**Kick-off: survey aircraft with folding lift rotors**

Technical colleges and flying clubs that teach aerial survey want to fly from a car park, without a runway or catapult. We will build them an electric, unmanned fixed-wing aircraft that takes off and lands vertically, and folds its lift rotors out of the airstream for cruise. Plan for 50 a year.

Needs:
- Carry a 10 kg payload. Fitting or removing it must not call for re-balancing. Payloads take 24 V at up to 2 A through a sealed M12 A-coded connector to IEC 61076-2-101.
- Also carry a day and thermal camera that can be pointed in any direction, from the horizon to straight down.
- Weigh 26.5 kg with batteries and camera, without payload.
- Cruise for one hour with full payload, after two minutes of hovering.
- Give lift thrust of at least 1.4 times the full take-off weight.
- Withstand 2 g at 40 m/s, and vertical landings at 0.8 m/s with full payload.
- Span no more than 4.2 m. Taken apart, it must go into a van with a load bay 2.6 m long.
- Standing loaded on hard ground, keep everything but the feet at least 40 mm clear.
- Bring the lift rotors out, or put them away, within 5 seconds. They must not fold under thrust or when power is lost.
- Let one person cut every drive by hand while standing clear of the lift rotors.

The customers repair their own aircraft with hand tools, a saw, a drill and a small mill. They have no oven or clean room for curing laminates, so a broken piece must be replaceable without either. Processes and suppliers are open.

The designer's answer:

**What the loads come to**

Without cured laminates the structure will be heavy. My estimate by group is 8.8 kg batteries, 4.3 wings, 4.8 fuselage, 1.4 tail, 3.5 centre box, legs and fold drive, 4.7 arms, 0.9 pusher, 1.6 camera and avionics, and 1.1 cables: 31 kg. I therefore size for 41 kg at take-off, or 402 N, and report the excess.

**Getting four rotors into a belly**

1. **Four rotors, not two.** Two rotors of equal disc area would be 450 × √2 = 636 mm across, and their bays alone would add over 300 mm of fuselage. They would also need tilting for roll control. Four 450 mm rotors sit on arms of 410 mm that stand out at 45° and swing fore and aft into two belly bays.

2. **The bay sets the rotor.** A stowed rotor is centred at x 547, so its blades reach from 322 to 772, between the bulkhead at 300 and the centre box at 780. A 500 mm rotor would reach 797 and strike the box. Paired arms lie 86 mm apart, so the blades must park along them. A hub with two magnets and a Hall sensor does this.

3. **One screw folds all arms.** Four separate gearmotors could get out of step, and each would have to hold its arm. Instead, one Tr8x2 screw with left- and right-hand threads drives two sliders, each with two links. With the arms out, the links stand square to the screw, so rotor loads cannot push the sliders. The stroke is 92 mm; at 1,100 rpm that takes 2.5 s.

4. **The arm carries bending, not the drive.** Peak thrust is 160 N. At the root sleeve's end, 160 × 332 = 53 N m bends the 22 × 1.2 mm tube (7075-T6, 387 mm³) to 137 MPa. Two 6001 bearings 49 mm apart each take 160 × 410 / 49 = 1,340 N. The pivot pins are held at both ends, by the centre plate and the pivot plate.

**A fuselage that is mostly openings**

5. **The bay roof is the backbone.** A folded channel of 0.8 mm 5052 aluminium forms floor and side walls above the bays. Doors and keels below carry only air loads, so they are 0.6 mm. Each door turns 180° up against the fuselage.

6. **Payload at the middle.** Four M5 hardpoints lie in the leg beams of the centre box, around x 978. The empty aircraft balances near 967, so 10 kg moves that point by about 3 mm.

7. **Fixed legs.** Folding legs would need room that the rotors occupy. The pusher propeller and antennas set the height. The legs are 3 mm 42CrMo4, hardened to a spring temper. At an estimated 16 N/mm, a 0.8 m/s landing with the rotors still carrying the weight puts about 320 N on each foot, and 320 × 90 / 35 = 820 MPa below the neck.

**Wings without laminate**

8. **Metal spars, formed skins.** Lift less wing weight is 180 N a side per g, about 0.78 m from the root: 140 N m. The 22 × 2.5 mm joiner (1,107 mm³) sees 127 MPa per g, or about 250 at 2 g, roughly half the yield of 7075-T6. Polycarbonate skins of 1 mm would buckle alone, so a pocketed foam core backs them.

9. **No screw through the joiner.** It lies between stops. One M4 screw per wing enters the incidence pin.

**Energy, and what each axis needs**

10. **Two packs.** Together they hold 2 × 51.8 × 22 = 2,280 Wh. Two minutes' hover at 200 A takes 345. Assuming a glide ratio of 14 and 60% drive efficiency, cruise at 35 m/s takes 402 / 14 × 35 / 0.6 = 1,675 W. One pack would last about half an hour.

- *Lift rotors:* the front pair carry about 110 N each. At a figure of merit of 0.7 and about 9,300 rpm that is 2.7 N m, against 2.9 rated and 4.2 peak.
- *Fold:* 1.5 N m of air load on each arm averages 51 N of screw thrust. If it all still acted at the stowed end, where the links work worst, it would take 4 × 1,500 × 2.65 / 70 = 227 N, against 200 rated and 400 peak.
- *Doors:* an estimated 0.7 N m, against 2 rated from two servos.
- *Control surfaces:* taking 980 Pa (40 m/s) over each surface, centred 16 mm behind its hinge, an aileron needs 0.51 N m against 0.5 rated and 1.5 peak. An elevator needs 0.37 and the rudder 0.24, each against 1.0 rated.
- *Pusher:* an estimated 58 N at 32 m/s, against 29 N of drag. With 85% for motor and controller, cruise takes 1,675 × 0.85 = 1,420 W at the shaft, or 1.7 N m at 7,800 rpm, against 2.2 rated and 3 peak.
- *Camera:* direct-drive motors of 0.1 N m (pan) and 0.06 N m (tilt) turn a ball held on both sides.

**Making fifty a year**

- *Laser-cut and folded aluminium:* tub, centre box, doors, keels. No press tools, and bends stay straight.
- *Laser-cut plate, reamed or tapped in jigs:* centre plate, pivot plate, links, portal frames.
- *Milled aluminium:* arm roots, motor mounts, sliders. Both bearing seats of a root are bored in one pass.
- *Sawn stock:* spars, arm tubes, rods, incidence pins.
- *Sintered PA12:* nose, tail cone, saddle, wing and tail roots, tips, camera ball. Bosses and sockets come with the shell; hollow pieces need holes for the powder.
- *Thermoformed polycarbonate:* skins and covers. The cover skirts lean 0.8 mm for draft.
- *Extruded ABS:* one section, sawn to length, makes ailerons, elevators and rudder.
- *Moulded polyurethane foam:* wing cores, with 1° of draft in the pockets.
- *Bought:* motors, controllers, propellers, servos, gearmotor, lead screw, bearings, packs, camera module and electronics, except the fold drive's own circuit board.

**Putting it together, and getting back in**

1. Bond frames and longerons into the tub; add hinge eyes and floor-mounted units.
2. Hang the centre plate and screw drive under the tub's floor, stand the fold motor on top of it, then hang the four arms.
3. Close the pivots from below with the centre box and its legs.
4. Fit posts, keels, bulkheads, nose and tail cone.
5. Wire bus bars and boards; strap in the batteries; fit saddle and covers.
6. Add doors, camera, fin, tail halves, wings and propellers. The arming plug goes in last.

Arm leads drop through grommets in the bay roof in loose loops, run inside the tubes and leave near the motors, where bending is low. Wing plugs mate as the wings slide on. The aileron servo comes out with its hatch; the three tail servos come out on one frame through the tail cone's front, once the fin, the tail halves and their spar are drawn and the cone is unbolted.

**Against the brief**

- *Payload 10 kg, no re-balancing:* met for a payload centred between the hardpoints; the balance point then moves about 3 mm. The M12 socket is in the box floor. Its 2 A comes from a 4 A converter that also feeds the camera and the fold motor, so full payload current while folding is to be tested.
- *Camera pointing:* met for both cameras, with endless pan. The thermal camera looks 43° lower than the day camera from the same ball, so the ball tilts 36° up to bring it level; with 20° it would come no higher than 16° below. The day camera reaches from 43° up to 103° down. The thermal window's rim, 58 mm from the ball's centre, stays ahead of the yoke, which rises behind the ball. The lead runs along the tilt axis and only twists, by less than the 110° on the way down. Legs, antennas and payload interrupt the view aft.
- *26.5 kg:* missed, about 31 kg. This is the price of doing without laminate. Leaving out a pack would save 4.4 kg but halve the flight, so the buyer has to be asked: will 31 kg do?
- *One hour:* to be tested; 1.15 h calculated for the motors alone, with no reserve. The pusher motor, 66 mm across, is rated for 2.2 N m continuously at 7,800 rpm, over a fifth above the calculated 1.7, since glide ratio and efficiency are assumed. One of 56 mm would weigh 0.2 kg less, but its 1.6 N m would be exceeded all through the cruise.
- *Thrust 1.4 times weight:* 640 / 402 = 1.59 in all, but in level hover the front pair reach their peak first, at 160 / 110 = 1.45; to be tested, since the motor's rating is high for its size.
- *2 g at 40 m/s:* the spars hold by calculation; the complete wing, and the nylon saddle that hands its lift to the fuselage through four M4 screws, are to be tested. By its stall speeds at full load, the wing can lift only (40 / 31)² = 1.7 to (40 / 27)² = 2.2 g at that speed.
- *Landing at 0.8 m/s:* to be tested. I expect the legs to yield between 1 and 1.5 m/s with all four feet down together. If two feet take it all, the stress rises to 820 × √2 = 1,160 MPa; the legs' hardness, which the parts list lacks, has to be set for that before release.
- *Span and van:* met, 3.80 m of 4.2 and 2.30 m of 2.6.
- *40 mm clearance:* met; the antennas hang 53 mm up, about 47 with the legs loaded. A payload hung below the box may be 172 - 6 - 40 = 126 mm deep, mounts included. The feet are only 14 × 3 mm and will sink into soft ground.
- *Five seconds:* to be tested; 2.5 s for the arms and under 1 s for the doors, plus parking the blades.
- *No folding under thrust or without power:* to be tested; with the links exactly square, a rotor's peak torque puts 4,200 / 49.5 = 85 N on its link, and none of it along the screw. With play, the screw's friction must hold the rest, and its 5.2° lead angle is near the limit of self-locking. Creep under vibration is to be tested with the motor dead; if there is any, the motor needs a brake.
- *Cutting the drives:* met from in front of the nose, with the plug itself still to be tested. The arming plug pulls straight out by a 160 mm strap; a screwed one would take several turns. Its socket faces that pull from the slope above the pitot tube, 442 - 119 = 323 mm ahead of the rotor discs, so the strap cannot reach them, and a hand at its end is about 440 mm ahead. On the nose's side the plug would be only 197 mm ahead. The plug's release under a slanting pull, and its hold in flight with the wind on the strap, are to be tested. It also stops the control surfaces.
- *Repair without oven or clean room:* not shown yet. No piece has to be laid up, and formed, sintered or hardened ones can be kept as spares, but adhesives that cure at room temperature have still to be chosen.

Two more weak spots: at full load the wing stalls at 27 to 31 m/s, so the change to wing-borne flight is fast, and its time and charge have to be worked out before the first flight; and the doors have no latch, so their servos hold them shut. A latch must be added, or the servos' lasting hold worked out.

**Still open**

The weight waits for the buyer's answer. No rotor runs until the arming plug's release is tested, and the aircraft does not fly until its hold is.

design.py (build123d, millimetres) builds the pieces and their assembly, and ends with product, the parts list, where each made piece names the folder of its shop programs. Its other words: bodies: what moves as one, the first standing still; joins: how the copies of a body hold; joints: a tree, each at 0 in the pose drawn; stops: copies that meet at the end of a range; loops: pins that close a linkage; couples: gears, screws, belts and cables; cables: drawn only; order: each copy with the way it comes from, and how far; show: about six seconds of the product at work; carries: the load of its use; yearly: how many are made in a year; spec: the ratings, loads, sizes and flows of such a product; drives: what moves each axis; tools: tool points with their payload; balances: it walks, flies, swims or balances. Part 1 of 5:

FILE: design.py
"""A fixed-wing aircraft that lands on four rotors and stows them in its belly. x runs from the pitot tip to the tail, the left wing lies at -y."""

import math
from bisect import bisect
from functools import cache
from itertools import accumulate

from build123d import *


CENTRE, BAY_FRONT, BAY_REAR, COWL_FRONT, TAIL_END = 1000, 300, 1700, 1990, 2160
HALF, BELLY, ROOF, SEAM, SHOULDER, CORNER = 85, 172, 305, 368, 383, 30
TUCK = 0.8  # the covers' skirts lean in by this much, for draft
SHEET, BAY_SHEET, COVER, SHELL, RIM, TIP_WALL = 0.8, 0.6, 1.2, 1.4, 4.6, 1.1  # walls; the thinner sheet is for doors and keels, which carry only air loads
FLOOR = ROOF + SHEET
HULL = [  # x, half width, heights of keel, chine, shoulder and crown, fullness and lean of the crown, fullness of the belly
    (54, 4, 244, 248, 250, 254, 0.41, 0.0, 0.41),
    (70, 16, 239, 247, 270, 281, 0.42, 0.3, 0.45),
    (100, 35, 234, 246, 298, 315, 0.42, 0.3, 0.45),
    (150, 58, 226, 246, 332, 356, 0.42, 0.3, 0.45),
    (200, 74, 206, 244, 356, 385, 0.42, 0.3, 0.5),
    (250, 82, 184, 236, 372, 404, 0.44, 0.28, 0.6),
    (BAY_FRONT, HALF, BELLY, 222, SHOULDER, 417, 0.46, 0.25, 0.72),
    (400, HALF, BELLY, 222, SHOULDER, 434, 0.52, 0.14, 0.72),
    (550, HALF, BELLY, 222, SHOULDER, 450, 0.62, 0.07, 0.72),
    (700, HALF, BELLY, 222, SHOULDER, 461, 0.66, 0.055, 0.72),
    (CENTRE, HALF, BELLY, 222, SHOULDER, 467, 0.68, 0.055, 0.72),
    (1300, HALF, BELLY, 222, SHOULDER, 461, 0.66, 0.055, 0.72),
    (1500, HALF, BELLY, 222, SHOULDER, 450, 0.62, 0.055, 0.72),
    (BAY_REAR, HALF, BELLY, 222, SHOULDER, 432, 0.54, 0.055, 0.72),
    (1790, 82, 174, 234, 368, 421, 0.5, 0.04, 0.68),
    (1900, 74, 184, 254, 354, 406, 0.47, 0.02, 0.62),
    (2000, 61, 206, 274, 336, 386, 0.44, 0.0, 0.54),
    (2080, 47, 235, 291, 322, 364, 0.42, 0.0, 0.46),
    (TAIL_END, 27, 281, 307, 309, 335, 0.41, 0.0, 0.41),
]
PITOT_Z, PITOT_D, PITOT_L, PITOT_STUB, STATIC_X, STATIC_R = 249, 6, 84, 8, 30, 2.1
FAIRING = [(400, 280, 372, 42, 12), (456, 298, 368, 36, 10), (463, 301, 366, 33, 10), (466, 306, 362, 25, 9)]  # z, front, rear, width, corner
FAIRING_END, SADDLE_FRONT, SADDLE_REAR, JOINT_GAP = 384, 868, 1132, 0.3  # joints of the covers
COVER_SCREWS, COVER_SCREW_Z, SEAL_T = (320, 365, 840, 900, 1100, 1160, 1410, 1660), 373, 0.8
CROWN_SCREW_X, CLIP_XS, CLIP_L, CLIP_T, CLIP_DROP = 392, (430, 630), 30, 2, 7  # hold the battery cover where the open doors hide its skirts
LONGERON_LOW, LONGERON_TOP, LONGERON_Y, LUG_XS, LUG_T = 358, 378, 80.5, (935, 975), 6.5
FRAME_T, END_FRAME_T, FRAME_XS, FRAME_TOP = 4, 6, (396, 842, 1140, 1430), 345
END_BOLT_ZS, FITTING, FITTING_RIVETS = (328, 351), (40, 20, 36, 3), (19, 32)  # fitting: legs, length, wall
END_BOLTS, BELLY_BOLTS = [(s * 74, z) for s in (-1, 1) for z in END_BOLT_ZS], [(-44, 190), (44, 190)]  # y, z
COWL_BOLTS = [(s * 28, z) for s in (-1, 1) for z in (222, 370)]  # y, z

# Rotor bays
POST_XS, POST_D, POST_FOOT_D, POST_FOOT_H = [CENTRE + s * d for s in (-1, 1) for d in (346, 473, 587)], 8, 20, 8
KEEL_RIB_W, KEEL_RIB_T, KEEL_TURN, DOOR_TURN, DOOR_GAP = 44, 0.8, 33, 55, 1
KEEL_BRACKET = (25, 108, 2)  # legs, length, wall
KEEL_FLOOR = BELLY + BAY_SHEET
POST_LOW, POST_TOP = KEEL_FLOOR + KEEL_RIB_T + POST_FOOT_H, ROOF - POST_FOOT_H
ANTENNA_D, ANTENNA_L = 14, 119
ROD_D, ROD_SEAT, EYE_BORE = 5, 5.1, 5.2  # hinge rods of doors and control surfaces
HINGE_Y, HINGE_Z, DOOR_SWING, DOOR_CURL = HALF + ROD_SEAT / 2, 301, 180, 250
EYE_XS, EYE_W, EYE_L, EYE_SCREW = [CENTRE + s * d for s in (-1, 1) for d in (135, 405, 673)], 8, 26, 15
MODULE, DOOR_TEETH, DOOR_GEAR_W, DOOR_GEAR_IN, DOOR_HUB_D, DOOR_HUB_L = 1, 18, 6, 5.6, 11, 7
DOOR_SERVO_Y, DOOR_ROD_IN, DOOR_RELIEF, GEAR_NOTCH = HINGE_Y - MODULE * DOOR_TEETH, 4, 12, (20, 58, 313)  # notch: length, from y, up to z

# Centre box, and the legs, which do not fold
BOX_L, BOX_W, BOX_TOP, BOX_END, BOX_T, BOX_R, BOX_FLANGE, LID_T, LID_W = 440, 160, 235, 8, 1.2, 6, 14, 1, 146
LID_RIVETS = [(x, s * 66) for x in (-200, -100, 0, 100, 200) for s in (-1, 1)]
HATCH_L, HATCH_W, HATCH_T, HATCH_LAP, HATCH_SCREWS = 228, 132, 0.8, 14, [(i * 107, j * 45) for i in (-1, 1) for j in (-1, 1)]
LEG_XS, LEG_T, LEG_R, LEG_SLOPE, FOOT_Y, FOOT_H = (795, 1129), 3, 9, 50, 198, 20
LEG_ROOT, LEG_NECK, LEG_NECK_R, LEG_FOOT, LEG_GUSSET, LEG_INNER = 85, 24, 20, 14, 38, 18
LEG_BOLT_X, LEG_BOLT_YS, LEG_BEAM, HARDPOINT_Y = 16, (28, 60), (18, 148, 12), 9
PORTAL_X, PORTAL_T, PORTAL_W, PORTAL_FOOT_Y, PIVOT_PLATE_W = 66, 6, 12.5, 72.5, 112
PAYLOAD_SOCKET_X, PAYLOAD_LEAD_Y, PAYLOAD_HOLE = 853, 50, 8

PIVOT, ARM_Z, ARM_L, ARM_SWING, ARM_D, ARM_WALL = 43, 260, 410, 45, 22, 1.2
PIN_D, PIN_COLLAR, HUB_D, HUB_LOW, HUB_TOP, BEARING_ZS = 12, 16, 34, -23, 35.5, (-22, 27)  # heights from the arm's axis
SLEEVE_L, SLEEVE_W, SLEEVE_TOP, TUBE_SEAT, TUBE_FROM, TUBE_TO = 78, 26, 16, 22.2, 34, 400
ROOT_CABLE_X, TUBE_CABLE_X, CABLE_HOLE, CRANK = 27, 314, 13, 70  # the tube's hole lies near the motor, where it bends least
MOUNT_D, MOUNT_T, MOUNT_DROP, MOUNT_L, MOUNT_W, MOUNT_H, MOUNT_RIB, MOUNT_PIN = 66, 4, 17, 52, 50, 31, 6, -30
MOUNT_POCKET_D, MOUNT_POCKET_L = 19, 51  # hollows the socket beyond the tube's end
LIFT_D, LIFT_L, LIFT_PCD, PUSHER_D, PUSHER_L, PUSHER_PCD = 68, 35, 50, 66, 58, 32
INDEX_D, INDEX_T, INDEX_H, INDEX_MAGNET = 56, 4, 9, 22
ROTOR_D, ROTOR_PITCH, PUSHER_PROP_D, PUSHER_PITCH, PUSHER_LEAN = 450, 180, 480, 330, 10
PROP_HUB_D, PROP_HUB_H, PROP_PILOT, PROP_PCD, PROP_WASHER_T = 30, 12, 10, 20, 2
ROTOR_BLADE = [(0.2, 36, 6.5), (0.33, 46, 5), (0.5, 46, 4), (0.7, 39, 3), (0.88, 28, 2), (1, 13, 1.2)]  # share of the radius, chord, thickness
PUSHER_BLADE = [(0.2, 36, 6.5), (0.33, 44, 5), (0.5, 40, 4), (0.7, 31, 3), (0.88, 22, 2), (1, 11, 1.2)]
ESC_X, ESC_L, ESC_W, ESC_H, ESC_DROP, ESC_TIES, ESC_SEAT = 200, 125, 30, 16, 14.5, (225, 290), (207, 303)
ARMS = [("front left", -1, -1, -1, -58), ("front right", -1, 1, 1, 0), ("rear left", 1, -1, 1, -45), ("rear right", 1, 1, -1, 0)]  # quadrant, hand of the rotor, heading of its blades

# Fold drive
PLATE_T, PIVOT_PLATE_T, SPINE_L, SPINE_W, SCREW_Z, SCREW_D, SCREW_L, SCREW_LEAD, SCREW_BODY = 5, 4, 410, 44, 289, 8, 400, 2, 12
JOURNAL_D, JOURNAL_L, GUIDE_PLAY, GUIDE_H = 10, 6, 0.1, 3.8
SLIDER_L, SLIDER_W, SLIDER_LOW, SLIDER_PIN, NUT_D, NUT_PITCH, LINK_T = 18, 51, 282, 16, 10.2, 16, 5
SLIDER_OUT = PIVOT + CRANK * math.cos(math.radians(ARM_SWING))
LINK_L = SLIDER_OUT - SLIDER_PIN  # square to the screw when the arms are out: a dead centre
SLIDER_IN = PIVOT + CRANK + math.sqrt(LINK_L**2 - (PIVOT - SLIDER_PIN) ** 2)
STROKE = SLIDER_IN - SLIDER_OUT
BLOCK_T, BLOCK_W, BLOCK_SCREW = 10, 36, 13
BLOCK_X = SLIDER_OUT - SLIDER_L / 2 - BLOCK_T
FOLD_TEETH, FOLD_GEAR_W, FOLD_HUBS, FOLD_HUB_L = 40, 8, (21, 20), 8
FOLD_MOTOR_X, FOLD_MOTOR_Z, FOLD_PCD, BRACKET = CENTRE + 16, SCREW_Z + MODULE * FOLD_TEETH + 0.2, 28, (25, 60, 42, 3)  # bracket: foot, width, height, wall
PLATE_SCREWS = [(i * x, j * y) for x, y in ((PIVOT, 72), (150, 14)) for i in (-1, 1) for j in (-1, 1)]
BLOCK_SCREWS = [(i * (BLOCK_X + BLOCK_T / 2), j * BLOCK_SCREW) for i in (-1, 1) for j in (-1, 1)]
BRACKET_SCREWS, STOP_PINS = [(28, -24), (28, 24)], [(i * (SLIDER_IN + SLIDER_L / 2 + 2), i * 16) for i in (-1, 1)]
LIMIT_XS, LIMIT_Z, LIMIT_L, LOOP_HOLE, LOOP_D = (-SLIDER_IN, -SLIDER_OUT, SLIDER_OUT, SLIDER_IN), ROOF - PLATE_T + 0.5, 3, (70, 54), 20

# Flying surfaces, each drawn from its hinge line: x aft, y outboard. Rows: y, reach of the leading edge, height above and below
FLAP, FLAP_R, WEDGE, DROOP, SKIN, SKIN_END, SPAR_FACE, GLUE = 48, 5.5, 0.102, 3, 1, -4, -14, 0.1  # control surfaces
NOSE_GAP = 0.18  # the bond line between two skins
WING_X, WING_Y, WING_Z, WING_COLLAR, WING_L, AILERON_FROM = 1065, 90, 418, 18, 1600, 910
WING = [(0, 185, 20.3, 13.2), (800, 185, 20.3, 13.2), (1060, 174, 19.3, 12.6), (1310, 151, 17.4, 11.4), (WING_L, 116, 14.4, 9.6)]
WINGLET = [  # leading edge x, y, z, chord, thickness against the wing tip's, roll
    (-106, 1655, 1, 158, 0.92, 2), (-94, 1710, 3, 152, 0.82, 9), (-79, 1747, 12, 146, 0.68, 32), (-54, 1773, 40, 132, 0.55, 60),
    (-14, 1791, 88, 105, 0.42, 74), (27, 1803, 139, 80, 0.32, 78), (53, 1809, 172, 64, 0.25, 80)]
STRAKE = [(-6, 1754, 14, 76, 0.3, -52), (19, 1806, -50, 62, 0.22, -52)]
SPAR, SPAR_WALL, SPAR_X, SPAR_Z, SPAR_L, SPAR_R, JOINER, JOINER_WALL, JOINER_L = 25, 1.3, -110, 3.6, 1090, 2, 22, 2.5, 780
OUTER_SPAR, OUTER_WALL, OUTER_FROM, RIB_T, STOP_D, STOP_L, END_PLAY = 14, 1, 945, 3, 3, 24, 0.5
CORE_LINING, CORE_WEB, CORE_NOSE, CORE_WEB_X, CORE_BAYS, CORE_DRAFT, CORE_EDGE_DRAFT = 3.5, 4, 12, -52, (6, 1, 4), 1, 3  # bays: to the servo, to the main spar's end, to the tip
OUTER_X, OUTER_Z = SPAR_X + (SPAR + OUTER_SPAR) / 2 + GLUE, 2.6
WING_PLUG, WING_PIN, PIN_8, CONNECTOR = (-62, 2.5), (-30, 1.5), 8, (20, 8)  # x, z
PIN_8_L, PIN_8_THREAD, WING_SCREW_Z = 40, 29, -5.5  # incidence pin: length, place of its cross thread; seat of the wing's screw
AILERON_SERVO, SERVO_Y, SERVO_ARM, HORN, HORN_T, LUG_GAP = (-58, 3), 891, 20, 25, 2, 0.5
SERVO_BAY, BAY_R, BAY_LEDGE, BAY_SEAT = (-78, -27, 855, 931), 6, 4.5, (-9.2, -7.2)  # x and y of the opening; z of the hatch's screws and of their inserts
TAIL_X, TAIL_Y, TAIL_Z, TAIL_COLLAR, TAIL_L, TAIL_TIP = 1907, 88, 343, 10, 500, 18
TAIL = [(0, 119, 9.5, 9.5), (TAIL_L, 105, 8.5, 8.5)]
TAIL_SPAR_D, TAIL_SPAR_X, TAIL_PIN_X, TAIL_SCREW_Z, TAIL_RIB, TUBE_WALL = 12, -71, -96, -6.3, 290, 1.5
FIN_X, FIN_Z, FIN_LEAN, FIN_L, FIN_TOP = 1895, 418, 5, 320, 885
FIN = [(0, 193, 12, 12), (FIN_L, 89, 8.5, 8.5)]
FIN_SPAR_D, FIN_SPAR_X, FIN_SPIGOT, FIN_SCREW, FIN_RIB = 10, -64, 46, -34, 160
ELEVATOR_SERVO_Y, RUDDER_SERVO_Y, COUPLING_L, SERVO_FRAME_X = 37.5, -47.5, 16, 1850
ROD_FLAT, ROD_FLAT_L, GLUE_HOLE, FLAP_GAP = 2, 12, 2, 0.6  # the flat lies so far from the rod's axis
SERVO_FRAME_BOLTS = [(s * y, z) for y, z in ((26, 385), (65, 290)) for s in (-1, 1)]  # y, z
THRUST_Z, SPINNER_D, SPINNER_FROM, SPINNER_TIP = 308, 58, 2210, 2298

# Standard servo, 25-tooth spline, from the underside of its ears
SERVO_L, SERVO_W, SERVO_UP, SERVO_DOWN, SERVO_MID, SERVO_EAR_T, SPLINE_D, SPLINE_TOP, SPLINE_GRIP = 40.4, 20, 10, 26.7, -10.1, 2.5, 5.9, 15.4, 3.3
SERVO_HOLES = [(SERVO_MID + i * 24.75, j * 5) for i in (-1, 1) for j in (-1, 1)]

# Camera gimbal
BALL_X, BALL_Z, BALL_R, BALL_FLAT, CHEEK_R, CHEEK_T, NECK_D, NECK_L, NECK_TILT = 161, 145, 53, 43, 31, 5, 27, 88, 45
WINDOWS = [(-7, 32, 47.5), (36, 24, 52)]  # degrees below level, diameter, distance from the centre
RECESS_R, RECESS_Z, PAN_D, PAN_L, TILT_D, TILT_L, GIMBAL_PCD = 80, 231, 44, 30, 35, 14, 20
GIMBAL_T, GIMBAL_SQUARE, DAMPER_R, DAMPER_H, CAMERA_W, CAMERA_SCREW = 2, 60, 29.5, 8, 38, 17.5
AXLE_SHANK, AXLE_HEAD = 14, 18  # the tilt axle passes the cheek with its bearing already on it
GUSSET_FROM, GUSSET_W = 10, 12  # under the pan motor

# Equipment
BATTERY, BATTERY_XS, TRAY_T, STRAP_W, STRAP_AT = (210, 127, 92), (525, 736), 4, 25, 35
POWER_SWITCH, SWITCHES_AT = (52, 38, 22), [(874, -42), (874, 42)]
BATTERY_SOCKET, BATTERY_PLUG_H, GNSS_AT = (75, 44, 20), 16, (333, 0)
STANDOFF_H, CARRIER_X, CARRIER, BAR, BAR_YS, BAR_HOLE_D = 10, 944, (82, 84, 3), (74, 26, 3), (-19, 19), 6.5
CARRIER_POSTS, BAR_SCREW, BAR_HOLES = [(i * 35, j * 37) for i in (-1, 1) for j in (-1, 1)], 31, [(x, y) for x in (-18, -6, 6, 18) for y in (-6, 6)]
BULLET_D, BULLET_DEPTH, BULLET_SOCKET, BULLET_SLEEVE, PHASE_PITCH, PHASE_Z = 6, 10, (7.5, 11), (8, 10), 9.6, 6.5  # 6 mm bullet connectors: diameter and height of socket and sleeve
BAR_COVER_T, BAR_COVER_FLANGE = 1.2, 2
M12_THREAD, M12_HOLE, M12_FLANGE, M12_TAIL, M12_PANEL = 16, 16.2, (20, 4), 15, 4  # M12 panel sockets, front mount; the payload's to IEC 61076-2-101
BOARD, BOARD_AT, BOARD_HOLES = (76, 56, 1.6), (1260, 42), [(i * 34, j * 24) for i in (-1, 1) for j in (-1, 1)]
BOARD_PLUGS = {"supply": (23, -22), "motor": (11, -22), "encoder": (-4, -22), "autopilot": (-20, -22), **{f"limit {k + 1}": (13 * k - 20, 22) for k in range(4)}}
AVIONICS, AVIONICS_X, AVIONICS_POSTS = (110, 84, 2), 1366, [(i * 48, j * 35) for i in (-1, 1) for j in (-1, 1)]
CONVERTER_AT, SERVO_CONVERTER_AT, RADIO_AT, PUSHER_ESC_AT, AIRSPEED_AT = (1255, -42), (1628, -42), (1530, -36), (1560, 40), (350, 0)
ARMING_X, ARMING_BOSS, ARMING_STRAP = 120, 28, 160  # on the slope above the pitot tube; the strap is too short to reach the rotors
UNIT_SCREWS = [(x + s * half, y) for (x, y), half in ((CONVERTER_AT, 38), (SERVO_CONVERTER_AT, 28), (RADIO_AT, 32), (PUSHER_ESC_AT, 45), (AIRSPEED_AT, 10), *((at, 12) for at in SWITCHES_AT)) for s in (-1, 1)]

CAP_HEADS = {3: (5.5, 3, 2.5), 4: (7, 4, 3), 5: (8.5, 5, 4)}  # ISO 4762: diameter, height, key
BUTTON_HEADS = {3: (5.7, 1.65, 2), 4: (7.6, 2.2, 2.5), 5: (9.5, 2.75, 3), 6: (10.5, 3.3, 4)}  # ISO 7380
LEAD_IN, BACKLASH, MAGNET_SEAT = 0.5, 0.1, 4.1
ADD, CUT, KEEP = Mode.ADD, Mode.SUBTRACT, Mode.INTERSECT
SIDES = (-1, 1)


def polar(r, angle):
    return r * math.cos(math.radians(angle)), r * math.sin(math.radians(angle))


def ring_of(d, count=4, first=45):
    return [polar(d / 2, first + 360 * k / count) for k in range(count)]


def facing(at, z, x=None):
    return Plane(at, z_dir=z, x_dir=x).location


def block(x0, x1, y0, y1, z0, z1, mode=ADD):
    """Adds a box between these faces to the open part, or cuts it."""
    with Locations(((x0 + x1) / 2, (y0 + y1) / 2, (z0 + z1) / 2)):
        Box(abs(x1 - x0), abs(y1 - y0), abs(z1 - z0), mode=mode)


def rounds(starts, way, d, length, mode=ADD):
    """Adds round bosses that run from each start along way."""
    with Locations(*[facing(start, way) for start in starts]):
        Cylinder(d / 2, length, align=(Align.CENTER, Align.CENTER, Align.MIN), mode=mode)


def holes(starts, way, d, length):
    rounds(starts, way, d, length, CUT)


def lead_in(mouth, way, d):
    """Chamfers the mouth of a bore."""
    with Locations(facing(mouth, way)):
        Cone(d / 2 + LEAD_IN, d / 2 - LEAD_IN, 2 * LEAD_IN, align=(Align.CENTER, Align.CENTER, Align.MIN), mode=CUT)


def pierce(points, d):
    """Round holes in the open sketch."""
    with Locations(*points):
        Circle(d / 2, mode=CUT)


def window(x0, x1, y0, y1, r, mode=CUT):
    with Locations(((x0 + x1) / 2, (y0 + y1) / 2)):
        RectangleRounded(abs(x1 - x0), abs(y1 - y0), r, mode=mode)


def plate(outline, t):
    with BuildPart() as flat:
        extrude(outline.sketch, amount=t, dir=(0, 0, 1))
    return flat.part


def length_of(section, y0, y1):
    """A profile, drawn in x and z, from y0 to y1."""
    with BuildPart() as bar:
        extrude(Pos(0, y0, 0) * (Plane.XZ * section.sketch), amount=y1 - y0, dir=(0, 1, 0))
    return bar.part


def tube(d, wall, length):
    with BuildPart() as pipe:
        rounds([(0, 0, 0)], (0, 0, 1), d, length)
        if wall:
            holes([(0, 0, 0)], (0, 0, 1), d - 2 * wall, length)
    return pipe.part


def turned(points):
    with BuildPart() as piece:
        with BuildSketch(Plane.XZ):
            Polygon(*points, align=None)
        revolve(axis=Axis.Z)
    return piece.part


def mirrored(shape):
    with BuildPart() as other:
        add(shape)
        mirror(about=Plane.XZ, mode=Mode.REPLACE)
    return other.part


def walk(start, heading, steps, t):
    """Point and heading at each station along the underside of a bent sheet. A step is a flat's length, or (angle, inside radius)."""
    point, stations = Vector(*start), []
    for step in steps:
        stations.append((point, heading))
        if isinstance(step, tuple):
            reach = step[1] + t if step[0] > 0 else -step[1]
            point = point + Vector(*polar(reach, heading + 90)) - Vector(*polar(reach, heading + step[0] + 90))
            heading += step[0]
        else:
            point = point + Vector(*polar(step, heading))
    return [*stations, (point, heading)]


def strip(start, heading, steps, t):
    """The section of a bent sheet, in y and z."""
    stations = walk(start, heading, steps, t)
    sides = [[p + Vector(*polar(up, h + 90)) for p, h in stations] for up in (0, t)]
    edges = [Edge.make_tangent_arc(a, polar(1, h), b) if isinstance(step, tuple) else Edge.make_line(a, b) for side in sides for a, b, (_, h), step in zip(side, side[1:], stations, steps)]
    return Plane.YZ * Face(Wire([*edges, *(Edge.make_line(sides[0][k], sides[1][k]) for k in (0, -1))]))


def between(rows, at):
    """The row at this station, on curves through the given rows that never overshoot them."""
    rates = [[(v - u) / (b[0] - a[0]) for u, v in zip(a, b)] for a, b in zip(rows, rows[1:])]
    slopes = [rates[0], *([2 * p * q / (p + q) if p * q > 0 else 0 for p, q in zip(a, b)] for a, b in zip(rates, rates[1:])), rates[-1]]
    k = min(max(bisect([r[0] for r in rows], at) - 1, 0), len(rows) - 2)
    h = rows[k + 1][0] - rows[k][0]
    t = (at - rows[k][0]) / h
    return [(1 + 2 * t) * (1 - t) ** 2 * a + t * (1 - t) ** 2 * h * p + t * t * (3 - 2 * t) * b + t * t * (t - 1) * h * q for a, b, p, q in zip(rows[k], rows[k + 1], slopes[k], slopes[k + 1])]


def stations(a, b, step):
    count = max(round((b - a) / step), 1)
    return [a + (b - a) * k / count for k in range(count + 1)]


def arch(x, w, side, crown, full, lean):
    """Two conics from (+w, side) over the crown to (-w, side)."""
    weight, corner, half = full / (1 - full), w * (1 - lean), []
    for k in range(9):
        t = (1 - math.cos(math.pi * k / 8)) / 4 + k / 16
        a, b, c = (1 - t) ** 2, 2 * t * (1 - t) * weight, t * t
        half.append(((a * w + b * corner) / (a + b + c), (a * side + (b + c) * crown) / (a + b + c)))
    return Edge.make_spline([*(Vector(x, y, z) for y, z in half), *(Vector(x, -y, z) for y, z in half[-2::-1])], parameters=list(range(17)))


def arches(x, inset):
    """Crown and belly of the hull at x, so far inside its skin."""
    row, ahead = between(HULL, x), between(HULL, x + 1)
    _, w, keel, chine, shoulder, top, full, lean, belly = row
    w, keel, top = (size + way * inset * math.hypot(1, ahead[i] - row[i]) for size, way, i in ((w, -1, 1), (keel, 1, 2), (top, -1, 5)))
    return arch(x, w - TUCK * w / HALF, shoulder - inset * lean, top, full, lean), arch(x, w, chine, keel, belly, 0)


def hull(x0, x1, inset=0.0, step=16):
    sections = [arches(x, inset) for x in stations(x0, x1, step)]
    return Solid.make_loft([Wire([top, Edge.make_line(top @ 1, low @ 1), low, Edge.make_line(low @ 0, top @ 0)]) for top, low in sections])


def hood(x, inset, foot):
    """The crown at x with its skirts down to the height foot, from +y to -y."""
    top = arches(x, inset)[0]
    flare = TUCK * (SHOULDER - foot) / (SHOULDER - SEAM)
    return [Edge.make_line((x, (top @ 0).Y + flare, foot), top @ 0), top, Edge.make_line(top @ 1, (x, (top @ 1).Y - flare, foot))]


def band(x0, x1, outer, inner, foot=SEAM):
    """A length of the upper skin, between two insets."""
    pairs = [(hood(x, outer, foot), hood(x, inner, foot)) for x in stations(x0, x1, 30)]
    return Solid.make_loft([Wire([*a, Edge.make_line(a[2] @ 1, b[2] @ 1), *b[::-1], Edge.make_line(b[0] @ 0, a[0] @ 0)]) for a, b in pairs])


def lip(x, way):
    """Adds the joggled lip on which the neighbouring cover lies."""
    add(band(*sorted((x - 6 * way, x - 0.5 * way)), 0.6, 3.2, LONGERON_TOP + 1))
    add(band(*sorted((x - 3 * way, x + 10 * way)), 1.7, 3, LONGERON_TOP + 2))


def on_skirt(x, side):
    """The seat of a cover screw."""
    lean = TUCK / (SHOULDER - SEAM)
    return Plane((x, side * (HALF - lean * (COVER_SCREW_Z - SEAM)), COVER_SCREW_Z), z_dir=(0, side, lean))


def on_crown(x):
    """The seat of a screw in the middle of the roof."""
    top, ahead = (between(HULL, at)[5] for at in (x, x + 1))
    return Plane((x, 0, top), z_dir=(top - ahead, 0, 1))


def skirt_holes(x0, x1, sides=SIDES, d=3.4, xs=COVER_SCREWS):
    with Locations(*[on_skirt(x, side) for x in xs if x0 < x < x1 for side in sides]):
        Cylinder(d / 2, 12, mode=CUT)


def slope_of(rows, face):
    return WEDGE + face * math.tan(math.radians(DROOP)) * (rows is WING)


def flank(rows, y, face, inset=0.0):
    """Control points (x, z) of the upper (1) or lower (-1) flank at y, from the leading edge to the skin's end."""
    _, reach, up, down = between(rows, y)
    high, slope = up if face > 0 else down, slope_of(rows, face)
    aft = [(x, FLAP_R - slope * x) for x in (-0.5 * reach, -0.2 * reach, SKIN_END)]
    crest = (32 * high - 2.75 * high - 10 * aft[0][1] - 5 * aft[1][1] - aft[2][1]) / 10
    points = [(inset - reach, 0), (inset - reach, 0.55 * high - 0.5 * inset), (0.2 * inset - 0.86 * reach, crest - 1.15 * inset), *((x, z - inset) for x, z in aft)]
    return [(x, face * z) for x, z in points]


def curve(points, y=0):
    return Edge.make_bezier(*[(x, y, z) for x, z in points])


def foil(rows, y, inset=0.0, long=1.0, thick=1.0, tail=False):
    """The section at y in x and z: whole, or with an inset the room inside the skins, and with tail that in the trailing wedge too. long and thick scale it."""
    top, low = (curve([(x * long, z * thick - face * inset * (1 - thick) * bool(z)) for x, z in flank(rows, y, face, inset)]) for face in (1, -1))
    if inset and not tail:
        return Wire([top, Edge.make_line(top @ 1, low @ 1), low])
    end = (FLAP_R - (inset + 0.3) / thick) / WEDGE if inset else FLAP
    drop, edge = end * (slope_of(rows, 1) - WEDGE) * thick, 0.3 if inset else FLAP_R - FLAP * WEDGE
    a, b = (end * long, 0, edge - drop), (end * long, 0, -edge - drop)
    return Wire([top, Edge.make_line(top @ 1, a), Edge.make_line(a, b), Edge.make_line(b, low @ 1), low])


def panel(rows, y0, y1, inset=0.0):
    return Solid.make_loft([Pos(0, y, 0) * foil(rows, y, inset) for y in (y0, y1)])


def skin(rows, face, y0, y1):
    """It leaves a bond line at both ends and along the leading edge."""
    def edge(y, inset):
        nose, *rest = flank(rows, y, face, inset)
        return curve([(nose[0], face * NOSE_GAP / 2), *rest], y)

    pairs = [[edge(y, inset) for inset in (0, SKIN)] for y in stations(y0 + GLUE, y1 - GLUE, 80)]
    return Solid.make_loft([Wire([a, Edge.make_line(a @ 1, b @ 1), b, Edge.make_line(b @ 0, a @ 0)]) for a, b in pairs])


def teeth(count):
    """An involute spur gear's outline, 20 degrees, with a tooth on +x."""
    pitch = MODULE * count / 2
    base, root, tip = pitch * math.cos(math.radians(20)), pitch - 1.25 * MODULE, pitch + MODULE
    involute = lambda r: math.tan(a := math.acos(min(base / r, 1))) - a
    half = lambda r: math.degrees((math.pi * MODULE - BACKLASH) / 4 / pitch + involute(pitch) - involute(r))
    radii, edges = (root, (root + tip) / 2, tip), []
    for k in range(count):
        rise, fall = ([polar(r, 360 * k / count + s * half(r)) for r in radii] for s in SIDES)
        edges += [Edge.make_three_point_arc(*rise), Edge.make_line(rise[2], fall[2]), Edge.make_three_point_arc(*fall[::-1]), Edge.make_line(fall[0], polar(root, 360 * (k + 1) / count - half(root)))]
    return Face(Wire(edges))


# ---- Fuselage

TUB_R = 2
TUB_WALL = SEAM - FLOOR - TUB_R
TUB = ((-HALF, SEAM), -90, [TUB_WALL, (90, TUB_R), 2 * (HALF - SHEET - TUB_R), (90, TUB_R), TUB_WALL], SHEET)
EYE_SCREWS = [(x, s * (HINGE_Y - EYE_SCREW)) for x in EYE_XS for s in SIDES]
STANDOFFS = [*((CARRIER_X + x, y) for x, y in CARRIER_POSTS), *((BOARD_AT[0] + x, BOARD_AT[1] + y) for x, y in BOARD_HOLES)]
AVIONICS_FEET = [(AVIONICS_X + x, y) for x, y in AVIONICS_POSTS]
PIVOTS = [(i * PIVOT, j * PIVOT) for _, i, j, _, _ in ARMS]
LOOP_HOLES = [(CENTRE + i * LOOP_HOLE[0], j * LOOP_HOLE[1]) for _, i, j, _, _ in ARMS]
ENDS = [(BAY_FRONT, 1), (BAY_REAR, -1)]  # x, and the way into the bays
FITTING_Z = sum(END_BOLT_ZS) / 2
FITTINGS = [facing((x + way * END_FRAME_T, s * (HALF - SHEET), FITTING_Z), (0, -s, 0), (way, 0, 0)) for x, way in ENDS for s in SIDES]


def make_tub():
    """The middle of the fuselage. Its floor is the roof of the rotor bays."""
    with BuildPart() as tub:
        extrude(Pos(BAY_FRONT, 0, 0) * strip(*TUB), amount=BAY_REAR - BAY_FRONT, dir=(1, 0, 0))
        for x, way in ((BAY_FRONT, 1), (BAY_REAR, -1)):
            for s in SIDES:
                block(x, x + way * GEAR_NOTCH[0], s * GEAR_NOTCH[1], s * HALF, ROOF, GEAR_NOTCH[2], CUT)
        with BuildSketch(Plane.XY.offset(ROOF)):
            for points, d in ((EYE_SCREWS + STANDOFFS + AVIONICS_FEET + UNIT_SCREWS, 3.4), ([(x, 0) for x in POST_XS], 5.5), (LOOP_HOLES, LOOP_D), ([(CENTRE, PAYLOAD_LEAD_Y)], PAYLOAD_HOLE)):
                with Locations(*points):
                    Circle(d / 2)
            for points, d in ((PLATE_SCREWS + BLOCK_SCREWS + BRACKET_SCREWS, 4.5), (PIVOTS, 6.6), ([(x, 0) for x in LIMIT_XS], 8)):
                with Locations(*[(CENTRE + x, y) for x, y in points]):
                    Circle(d / 2)
            window(CENTRE - 6, CENTRE + 6, -17, 17, 2, ADD)  # for the fold gears
            with Locations(*[(x + i * STRAP_AT, j * (BATTERY[1] / 2 + 1)) for x in BATTERY_XS for i in SIDES for j in SIDES]):
                SlotOverall(STRAP_W + 5, 4)
        extrude(amount=SHEET, mode=CUT)
        holes([(x + way * (END_FRAME_T + along), -HALF, FITTING_Z) for x, way in ENDS for along in FITTING_RIVETS], (0, 1, 0), 3.1, 2 * HALF)
    return tub.part


def longeron_section(side):
    inner, lean = HALF - SHEET - GLUE / 2, TUCK * (LONGERON_TOP - SEAM) / (SHOULDER - SEAM)
    land = HALF - COVER
    return [(side * y, z) for y, z in ((inner, LONGERON_LOW), (inner, SEAM - 0.5), (land, SEAM - 0.5), (land, SEAM), (land - lean, LONGERON_TOP), (LONGERON_Y, LONGERON_TOP),
                                       (LONGERON_Y, SEAM + 1), (inner - 1.2, SEAM - 4), (inner - 1.2, LONGERON_LOW))]


def longeron(side):
    with BuildPart() as rail:
        with BuildSketch(Plane.YZ.offset(BAY_FRONT + END_FRAME_T)):
            Polygon(*longeron_section(side)[::side], align=None)
        extrude(amount=BAY_REAR - BAY_FRONT - 2 * END_FRAME_T, dir=(1, 0, 0))
        skirt_holes(BAY_FRONT, BAY_REAR, [side], 3)
        skirt_holes(BAY_FRONT, BAY_REAR, [side], 4.5, LUG_XS)
    return rail.part


def make_left_longeron():
    return longeron(-1)


def make_right_longeron():
    return longeron(1)


def make_frame():
    w = HALF - SHEET - GLUE
    with BuildSketch() as outline:
        window(-w, w, FLOOR + GLUE, FRAME_TOP, 3, ADD)
        window(-65, 65, FLOOR + 16, FRAME_TOP + 20, 12)
        window(-4, 4, FLOOR - 4, FLOOR + 5, 3)  # for a limit switch's lead
        pierce([(y, z) for y, z in END_BOLTS if z < FRAME_TOP], 11)
    return plate(outline, FRAME_T)


def make_end_frame():
    w = HALF - SHEET - GLUE
    with BuildSketch() as outline:
        window(-w, w, FLOOR + GLUE, SEAM - 0.5, 1, ADD)
        window(-64, 64, FLOOR + 22, SEAM + 30, 16)
        for s in SIDES:
            window(s * (GEAR_NOTCH[1] - 1), s * 2 * w, ROOF - 10, GEAR_NOTCH[2] + 7, 2)  # clears the door gears and the servos' nuts
        pierce(END_BOLTS, 4.5)
    return plate(outline, END_FRAME_T)


def make_end_fitting():
    """Leads the end bolts' pull into the tub's wall, to which it is bonded and riveted."""
    lap, foot, length, wall = FITTING
    with BuildPart() as angle:
        block(0, wall, -length / 2, length / 2, 0, foot)
        block(0, lap, -length / 2, length / 2, 0, wall)
        holes([(0, z - FITTING_Z, HALF - SHEET - y) for y, z in END_BOLTS if y > 0], (1, 0, 0), 4.5, wall)
        holes([(x, 0, 0) for x in FITTING_RIVETS], (0, 0, 1), 3.1, wall)
    return angle.part


def make_bulkhead():
    """Closes a rotor bay, and carries two door servos."""
    w = HALF - 2.4
    with BuildSketch() as outline:
        window(-w, w, BELLY + 3, SEAM + 50, CORNER + 3, ADD)
        window(-HALF - 5, HALF + 5, SEAM, SEAM + 60, 1)
        window(-64, 64, FLOOR + 22, SEAM + 30, 16)
        window(-38, 38, BELLY + 20, ROOF - 22, 30)  # lets cooling air through
        for s in SIDES:
            with Locations((s * DOOR_SERVO_Y, HINGE_Z + SERVO_MID)):
                Rectangle(SERVO_W + 0.4, SERVO_L + 0.5, mode=CUT)
            pierce([(s * DOOR_SERVO_Y + y, HINGE_Z + x) for x, y in SERVO_HOLES], 3.4)
        pierce(END_BOLTS + BELLY_BOLTS, 4.5)
    return plate(outline, FRAME_T)


def end_bosses(x, way):
    """Leaves a rim and bosses standing in a shell's room, for the bolts through a bulkhead."""
    ends = sorted((x, x + 8 * way))
    add(hull(*ends, -1) - hull(ends[0] - 1, ends[1] + 1, RIM), mode=CUT)
    for y, z in END_BOLTS:
        block(x, x + 10 * way, y - math.copysign(5, y), 1.5 * y, z - 5, z + 5, CUT)
    for y, z in BELLY_BOLTS:
        block(x, x + 10 * way, y - 5, y + 5, BELLY - 5, z + 5, CUT)


GIMBAL_SCREWS = [(i * GIMBAL_SQUARE / 2, j * GIMBAL_SQUARE / 2) for i in SIDES for j in SIDES]
ARMING_SEAT = on_crown(ARMING_X).offset(1)


def make_nose():
    tip, seat, pad = HULL[0][0], BAY_FRONT - FRAME_T, GIMBAL_SQUARE / 2 + 7
    with BuildPart() as room:
        add(hull(tip + 6, BAY_FRONT + 1, SHELL, 10))
        holes([(BALL_X, 0, BELLY)], (0, 0, 1), 2 * (RECESS_R + SHELL), RECESS_Z + 2 - BELLY)
        block(BALL_X - pad - 1, BALL_X + pad + 1, -pad - 1, pad + 1, BELLY, RECESS_Z + 7, CUT)
        holes([(tip, 0, PITOT_Z)], (1, 0, 0), PITOT_D + 5, 24)
        end_bosses(seat, -1)
    with BuildPart() as nose:
        add(hull(tip, BAY_FRONT, step=10))
        holes([(BALL_X, 0, BELLY)], (0, 0, 1), 2 * RECESS_R, RECESS_Z - BELLY)  # the gimbal swings here
        with BuildSketch(Plane.XY.offset(RECESS_Z)):
            window(BALL_X - pad, BALL_X + pad, -pad, pad, 7, ADD)
        extrude(amount=12)
        add(room.part, mode=CUT)
        lip(BAY_FRONT, 1)
        rounds([ARMING_SEAT.origin], -ARMING_SEAT.z_dir, ARMING_BOSS, M12_PANEL + 1)
        holes([ARMING_SEAT.origin], -ARMING_SEAT.z_dir, M12_HOLE, M12_PANEL)
        holes([ARMING_SEAT.offset(-M12_PANEL).origin], -ARMING_SEAT.z_dir, ARMING_BOSS - 4, 2)
        holes([(BALL_X, 0, RECESS_Z)], (0, 0, 1), 2 * DAMPER_R + 12, 12)
        holes([(BALL_X + x, y, RECESS_Z) for x, y in GIMBAL_SCREWS], (0, 0, 1), 4, 7)
        holes([(tip, 0, PITOT_Z)], (1, 0, 0), PITOT_D + 2 * GLUE, PITOT_L - tip + 2)
        holes([(seat, y, z) for y, z in END_BOLTS + BELLY_BOLTS], (-1, 0, 0), 5, 8)
    return nose.part


def fairing_mast(inset):
    rows = FAIRING[:3] if inset else FAIRING
    with BuildPart() as mast:
        for z, front, rear, width, corner in rows:
            with BuildSketch(Plane.XY.offset(z)):
                window(front + inset, rear - inset, inset - width / 2, width / 2 - inset, corner - inset, ADD)
        loft(ruled=True)
    return mast.part


CROWN = on_crown(CROWN_SCREW_X)
CROWN_BOSS = CROWN.offset(-COVER - GLUE)


def make_antenna_fairing():
    """The first cover, with the housing of the satellite antenna. Its front overhangs the nose."""
    front = BAY_FRONT + JOINT_GAP
    with BuildPart() as mast:
        add(fairing_mast(0))
        add(hull(260, 390, 0.6), mode=CUT)
        add(Pos(0, 0, 0.4) * hull(255, front + 0.2), mode=CUT)
    with BuildPart() as fairing:
        add(band(front, FAIRING_END, 0, COVER))
        add(mast.part)
        lip(FAIRING_END, 1)
        rounds([CROWN_BOSS.origin], -CROWN_BOSS.z_dir, 9, 6)
        holes([CROWN_BOSS.origin], -CROWN_BOSS.z_dir, 4, 6)
        add(fairing_mast(1.5), mode=CUT)
        skirt_holes(front, FAIRING_END)
    return fairing.part


FRONT_COVER, REAR_COVER = (FAIRING_END + JOINT_GAP, SADDLE_FRONT - JOINT_GAP), (SADDLE_REAR + JOINT_GAP, BAY_REAR - JOINT_GAP)


def cover(x0, x1):
    with BuildPart() as lid:
        add(band(x0, x1, 0, COVER, SEAM + JOINT_GAP))
        skirt_holes(x0, x1)
        if x0 < CROWN_SCREW_X:
            holes([CROWN.offset(1).origin], -CROWN.z_dir, 3.4, COVER + 2)
    return lid.part


def make_front_cover():
    return cover(*FRONT_COVER)


def make_rear_cover():
    return cover(*REAR_COVER)


def make_cover_clip():
    """Bonded inside the right skirt, it reaches down behind the longeron."""
    face = lambda z: HALF - COVER - GLUE - TUCK * (z - SEAM) / (SHOULDER - SEAM)
    low, top, inner, tip = LONGERON_TOP + 0.3, SHOULDER - 0.3, LONGERON_Y - 0.2, LONGERON_TOP - CLIP_DROP
    with BuildPart() as clip:
        with BuildSketch(Plane.YZ):
            Polygon((face(low), low), (face(top), top), (inner - CLIP_T, top), (inner - CLIP_T, tip), (inner - 1, tip), (inner, tip + 2), (inner, low), align=None)
        extrude(amount=CLIP_L / 2, both=True)
    return clip.part


def root_pockets(y0, y1):
    """What is hollow in a wing root: all but the webs round spar, plug and pin."""
    with BuildPart() as room:
        add(panel(WING, y0, y1, 2.4))
        for x0, x1 in ((SPAR_X - SPAR / 2 - 2, SPAR_X + SPAR / 2 + 2), (WING_PLUG[0] - 12, WING_PLUG[0] + 12), (WING_PIN[0] - 6, 0)):
            block(x0, x1, y0 - 1, y1 + 1, -30, 30, CUT)
    return room.part


def root_sockets(y0, y1, mode):
    """The openings for spar, plug and incidence pin."""
    for (x, z), w, h in (((SPAR_X, SPAR_Z), SPAR, SPAR), (WING_PLUG, *CONNECTOR)):
        block(x - w / 2 - GLUE, x + w / 2 + GLUE, y0, y1, z - h / 2 - GLUE, z + h / 2 + GLUE, mode)
    rounds([(WING_PIN[0], y0, WING_PIN[1])], (0, 1, 0), PIN_8 + 2 * GLUE, y1 - y0, mode)


LUG_SEATS = [on_skirt(x, s).offset(LONGERON_Y - HALF - LUG_T + 0.3) for s in SIDES for x in LUG_XS]


def make_saddle():
    """Carries the wings' socket. Two lugs behind the longerons hand the lift to them."""
    root, depth = Pos(WING_X, WING_Y, WING_Z), 20
    with BuildPart() as openings:
        add(root_pockets(-depth - 1, -2))
        root_sockets(-depth - 1, 1, ADD)
    stub, cuts = root * panel(WING, -depth, -0.2), root * openings.part
    with BuildPart() as saddle:
        add(band(SADDLE_FRONT, SADDLE_REAR, 0, COVER))
        add([stub, stub.mirror(Plane.XZ)])
        skirt_holes(SADDLE_FRONT, SADDLE_REAR, d=4.5, xs=LUG_XS)
        for s in SIDES:
            block(LUG_XS[0] - 9, LUG_XS[1] + 9, s * (LONGERON_Y - GLUE), s * (LONGERON_Y - GLUE - LUG_T), COVER_SCREW_Z - 8, WING_Z - 10)
        with Locations(*LUG_SEATS):
            Cylinder(2.5, 2 * LUG_T + 0.6, mode=CUT)
        add([cuts, cuts.mirror(Plane.XZ)], mode=CUT)
        lip(SADDLE_FRONT, -1)
        lip(SADDLE_REAR, 1)
        skirt_holes(SADDLE_FRONT, SADDLE_REAR)
    return saddle.part


FIN_PLACE = Pos(FIN_X, 0, FIN_Z) * Rot(0, FIN_LEAN, 0) * Rot(90, 0, 0)  # the fin's y points up its hinge line, its z to the left
COUPLING_SCREW, TAIL_PIN_Y = SPLINE_TOP + 8, TAIL_Y + TAIL_COLLAR / 2 - PIN_8_THREAD


def on_fin(x, y, z=0):
    return (FIN_PLACE * Pos(x, y, z)).position


FIN_UP = on_fin(0, 1) - on_fin(0, 0)


def make_tail_cone():
    seat, spar, pin = BAY_REAR + FRAME_T, TAIL_X + TAIL_SPAR_X, TAIL_X + TAIL_PIN_X
    stub = Pos(TAIL_X, TAIL_Y, TAIL_Z) * panel(TAIL, -28, -0.2)
    with BuildPart() as room:
        add(hull(BAY_REAR - 1, COWL_FRONT + 1, SHELL))
        end_bosses(seat, 1)
        for y, z in COWL_BOLTS:
            block(COWL_FRONT - 7, COWL_FRONT + 2, y - math.copysign(5, y), 2 * y, z - 5 - 15 * (z < THRUST_Z), z + 5 + 15 * (z > THRUST_Z), CUT)
        for y, z in SERVO_FRAME_BOLTS:
            block(SERVO_FRAME_X, SERVO_FRAME_X + 9, y - 4.5 - 20 * (y < -50), y + 4.5 + 20 * (y > 50), z - 4.5, z + 4.5 + 40 * (z > 350), CUT)
        holes([on_fin(FIN_SPAR_X, -FIN_SPIGOT - 2)], FIN_UP, FIN_SPAR_D + 6, FIN_SPIGOT + 10)  # the fin's socket, and the arch that stays it
        block(FIN_X + FIN_SPAR_X - 4, FIN_X + FIN_SPAR_X - 1, -HALF, HALF, 393, 430, CUT)
        for s in SIDES:  # sleeves for the tail spar and the incidence pins
            holes([(spar, s * 68, TAIL_Z)], (0, s, 0), TAIL_SPAR_D + 6, 15)
            holes([(pin, s * (TAIL_PIN_Y - 2), TAIL_Z)], (0, s, 0), PIN_8 + 6, 21)
    with BuildPart() as cone:
        add(hull(BAY_REAR, COWL_FRONT))
        add([stub, stub.mirror(Plane.XZ)])
        add(room.part, mode=CUT)
        lip(BAY_REAR, -1)
        holes([(spar, -TAIL_Y, TAIL_Z)], (0, 1, 0), TAIL_SPAR_D + 0.2, 2 * TAIL_Y)
        for s in SIDES:
            holes([(pin, s * TAIL_PIN_Y, TAIL_Z)], (0, s, 0), PIN_8 + 2 * GLUE, PIN_8_L)
        holes([(TAIL_X, -TAIL_Y, TAIL_Z)], (0, 1, 0), ROD_D + 0.3, 2 * TAIL_Y)
        holes([on_fin(FIN_SPAR_X, -FIN_SPIGOT)], FIN_UP, FIN_SPAR_D + 0.2, 2 * FIN_SPIGOT)
        holes([on_fin(0, -20)], FIN_UP, ROD_D + 1, 20)
        holes([on_fin(FIN_SPAR_X, FIN_SCREW, 6)], (0, 1, 0), 3.4, 15)
        holes([on_fin(FIN_SPAR_X, FIN_SCREW, -7), on_fin(0, RUDDER_SERVO_Y + COUPLING_SCREW, -10)], (0, 1, 0), 7, HALF)  # for keys
        holes([(TAIL_X, s * (ELEVATOR_SERVO_Y + COUPLING_SCREW), TAIL_Z - 10) for s in SIDES], (0, 0, -1), 6, TAIL_Z - BELLY)
        holes([(seat, y, z) for y, z in END_BOLTS + BELLY_BOLTS], (1, 0, 0), 5, 8)
        holes([(SERVO_FRAME_X, y, z) for y, z in SERVO_FRAME_BOLTS], (1, 0, 0), 4, 7)
        holes([(COWL_FRONT, y, z) for y, z in COWL_BOLTS], (-1, 0, 0), 4, 8)
    return cone.part


COWL_END_T, MOTOR_BULKHEAD_T, COWL_BOSS_L, MOTOR_SPACER_D, MOTOR_BUSH_D = 5, 3, 4, 8, 20
MOTOR_GAP, MOTOR_BULKHEAD_D, MOTOR_BULKHEAD_SCREWS = 1, 48, ring_of(39, 4, 0)  # the gap keeps the motor's hot foot off the cowl
PUSHER_X = TAIL_END + MOTOR_GAP


def make_cowl():
    with BuildPart() as room:
        add(hull(COWL_FRONT - 1, TAIL_END - COWL_END_T, SHELL))
        for y, z in COWL_BOLTS:
            block(COWL_FRONT - 2, COWL_FRONT + COWL_BOSS_L, y - math.copysign(5.5, y), 2 * y, z - 5.5 - 15 * (z < THRUST_Z), z + 5.5 + 15 * (z > THRUST_Z), CUT)
        holes([(COWL_FRONT, y, z) for y, z in COWL_BOLTS], (1, 0, 0), 9.4, 90)
    with BuildPart() as cowl:
        add(hull(COWL_FRONT, TAIL_END))
        add(room.part, mode=CUT)
        holes([(COWL_FRONT, y, z) for y, z in COWL_BOLTS], (1, 0, 0), 3.4, COWL_BOSS_L)
        holes([(COWL_FRONT + COWL_BOSS_L, y, z) for y, z in COWL_BOLTS], (1, 0, 0), 6.4, 90)  # the screws' pockets
        holes([(TAIL_END, y, THRUST_Z + z) for y, z in ring_of(PUSHER_PCD)], (-1, 0, 0), MOTOR_SPACER_D + 0.3, COWL_END_T)
        holes([(TAIL_END, y, THRUST_Z + z) for y, z in MOTOR_BULKHEAD_SCREWS], (-1, 0, 0), 4, COWL_END_T)
        rounds([(TAIL_END - COWL_END_T, 0, THRUST_Z)], (-1, 0, 0), MOTOR_BUSH_D - 0.4, MOTOR_BULKHEAD_T + 1)  # a bush that keeps the motor's leads off the metal
        holes([(TAIL_END, 0, THRUST_Z)], (-1, 0, 0), MOTOR_BUSH_D - 4, COWL_END_T + MOTOR_BULKHEAD_T + 1)
        with BuildSketch(Plane.XY.offset(BELLY)):  # outlets for cooling air
            with Locations(*[(2070, y) for y in (-12, 0, 12)]):
                SlotOverall(60, 6)
        extrude(amount=100, mode=CUT)
    return cowl.part


def make_motor_bulkhead():
    with BuildSketch() as outline:
        Circle(MOTOR_BULKHEAD_D / 2)
        pierce(MOTOR_BULKHEAD_SCREWS, 3.4)
        pierce([(0, 0)], MOTOR_BUSH_D)
        pierce(ring_of(PUSHER_PCD), 4.5)
    return plate(outline, MOTOR_BULKHEAD_T)

# ---- Keels, doors, centre box and legs

KEEL_L = CENTRE - BOX_L / 2 - BAY_FRONT - 2 * DOOR_GAP
KEEL_X = BAY_FRONT + DOOR_GAP + KEEL_L / 2
KEEL_EDGE = polar(CORNER, -90 - KEEL_TURN)
KEEL = ((CORNER - HALF + KEEL_EDGE[0], CORNER + KEEL_EDGE[1]), -KEEL_TURN, [(KEEL_TURN, CORNER - BAY_SHEET), 2 * (HALF - CORNER), (KEEL_TURN, CORNER - BAY_SHEET)], BAY_SHEET)
RIB_FLAT, RIB_EAR, RIB_TURN, RIB_R = 104, 14, 35, 2
RIB_EDGE = Vector(-RIB_FLAT / 2, RIB_R + KEEL_RIB_T) + Vector(*polar(RIB_R + KEEL_RIB_T, -90 - RIB_TURN)) - Vector(*polar(RIB_EAR, -RIB_TURN))
KEEL_RIB = ((RIB_EDGE.X, RIB_EDGE.Y), -RIB_TURN, [RIB_EAR, (RIB_TURN, RIB_R), RIB_FLAT, (RIB_TURN, RIB_R), RIB_EAR], KEEL_RIB_T)
DOOR_EDGE = polar(CORNER, -DOOR_TURN)
DOOR = ((HALF - CORNER - HINGE_Y + DOOR_EDGE[0], BELLY + CORNER - HINGE_Z + DOOR_EDGE[1]), 90 - DOOR_TURN, [(DOOR_TURN, CORNER - BAY_SHEET), HINGE_Z - BELLY - CORNER, (-DOOR_CURL, ROD_SEAT / 2)], BAY_SHEET)
DOOR_L, DOOR_ROD_L = BAY_REAR - BAY_FRONT - 2 * DOOR_GAP, BAY_REAR - BAY_FRONT - 2 * DOOR_ROD_IN


def make_keel():
    with BuildPart() as keel:
        extrude(strip(*KEEL), amount=KEEL_L / 2, both=True)
        holes([(x - KEEL_X, 0, 0) for x in POST_XS if x < CENTRE], (0, 0, 1), 5.5, BAY_SHEET)
    return keel.part


def make_keel_rib():
    with BuildPart() as rib:
        extrude(strip(*KEEL_RIB), amount=KEEL_RIB_W / 2, both=True)
        holes([(0, 0, 0)], (0, 0, 1), 5.5, KEEL_RIB_T)
    return rib.part


def make_keel_bracket():
    """Ties a keel to its bulkhead, so that the posts carry no side load."""
    leg, length, wall = KEEL_BRACKET
    with BuildPart() as angle:
        block(0, wall, -length / 2, length / 2, 0, leg)
        block(0, leg, -length / 2, length / 2, 0, wall)
        holes([(0, y, z - KEEL_FLOOR) for y, z in BELLY_BOLTS], (1, 0, 0), 4.5, wall)
    return angle.part


POST_BORE, POST_THREAD = 4, 10


def make_post():
    with BuildPart() as post:
        add(tube(POST_D, (POST_D - POST_BORE) / 2, POST_TOP - POST_LOW))
        holes([(0, 0, 0), (0, 0, POST_TOP - POST_LOW - POST_THREAD)], (0, 0, 1), 5, POST_THREAD)
    return post.part


POST_FOOT, POST_FOOT_BORE = [(POST_FOOT_D / 2, 0), (POST_FOOT_D / 2, 1.5), (POST_D / 2 + 0.5, POST_FOOT_H)], 5.5


def make_post_foot():
    return turned([(POST_FOOT_BORE / 2, 0), *POST_FOOT, (POST_FOOT_BORE / 2, POST_FOOT_H)])


def make_door():
    """The right door, shut, about its hinge line. The top edge is curled round the rod, and bonded to it through the curl's open seam."""
    with BuildPart() as door:
        extrude(strip(*DOOR), amount=DOOR_L / 2, both=True)
        block(-BOX_L / 2 - DOOR_GAP, BOX_L / 2 + DOOR_GAP, -CORNER, 5, BELLY - HINGE_Z - 5, BOX_TOP + DOOR_GAP - HINGE_Z, CUT)  # round the centre box
        for x in EYE_XS:
            block(x - CENTRE - EYE_W / 2 - 0.4, x - CENTRE + EYE_W / 2 + 0.4, -5, 5, -7, 5, CUT)
        for s in SIDES:
            block(s * (max(EYE_XS) - CENTRE), s * DOOR_L / 2, -5, 5, -DOOR_RELIEF, 5, CUT)  # round the gears
    return door.part


DIMPLE_D, DIMPLE_DEPTH, DIMPLE_IN = 3.1, 1.5, DOOR_GEAR_IN + DOOR_GEAR_W + DOOR_HUB_L / 2 - DOOR_ROD_IN
DIMPLES, DRILL_POINT = [(ROD_D / 2, 0, z) for z in (DIMPLE_IN, DOOR_ROD_L - DIMPLE_IN)], math.tan(math.radians(31))


def make_door_rod():
    """The gears' set screws enter its two dimples."""
    r = DIMPLE_D / 2
    point = turned([(0, 0), (r, 0), (r, DIMPLE_DEPTH - r * DRILL_POINT), (0, DIMPLE_DEPTH)])
    with BuildPart() as rod:
        add(tube(ROD_D, 0, DOOR_ROD_L))
        add([facing(spot, (-1, 0, 0)) * point for spot in DIMPLES], mode=CUT)
    return rod.part


def make_hinge_eye():
    h = ROOF - HINGE_Z
    with BuildPart() as eye:
        block(-EYE_W / 2, EYE_W / 2, h - EYE_L, h, -h, h)
        holes([(-EYE_W / 2, 0, 0)], (1, 0, 0), EYE_BORE, EYE_W)
        holes([(0, -EYE_SCREW, -h)], (0, 0, 1), 3, 2 * h)
    return eye.part


def gear(count, width, hub_d, hub_l, bore, screw):
    """A spur gear with a hub and a set screw on +x."""
    with BuildPart() as wheel:
        extrude(teeth(count), amount=width, dir=(0, 0, 1))
        rounds([(0, 0, width)], (0, 0, 1), hub_d, hub_l)
        holes([(0, 0, 0)], (0, 0, 1), bore, width + hub_l)
        holes([(0, 0, width + hub_l / 2)], (1, 0, 0), screw, hub_d / 2)
    return wheel.part


DOOR_GEAR = (DOOR_TEETH, DOOR_GEAR_W, DOOR_HUB_D, DOOR_HUB_L, ROD_D + 0.03, 3)


def make_door_gear():
    return gear(*DOOR_GEAR)


BOX_H, BOX_SHELL_L, BOX_LOW_R = BOX_TOP - LID_T - BELLY, BOX_L - 2 * BOX_END, 2
BOX_SIDE = BOX_H - BOX_R - BOX_LOW_R - 2 * BOX_T
BOX = ((BOX_FLANGE + BOX_R + BOX_T - BOX_W / 2, BOX_H), 180,
       [BOX_FLANGE, (90, BOX_R), BOX_SIDE, (90, BOX_LOW_R), BOX_W - 2 * (BOX_LOW_R + BOX_T), (90, BOX_LOW_R), BOX_SIDE, (90, BOX_R), BOX_FLANGE], BOX_T)
LEG_BOLTS = [(x + LEG_BOLT_X, s * y) for x in LEG_XS for s in SIDES for y in LEG_BOLT_YS]
HARDPOINTS = [(x + LEG_BOLT_X, s * HARDPOINT_Y) for x in LEG_XS for s in SIDES]
PORTAL_HEADS, PORTAL_FEET = ([(i * PORTAL_X, j * y) for i in SIDES for j in SIDES] for y in (PIVOT, PORTAL_FOOT_Y))
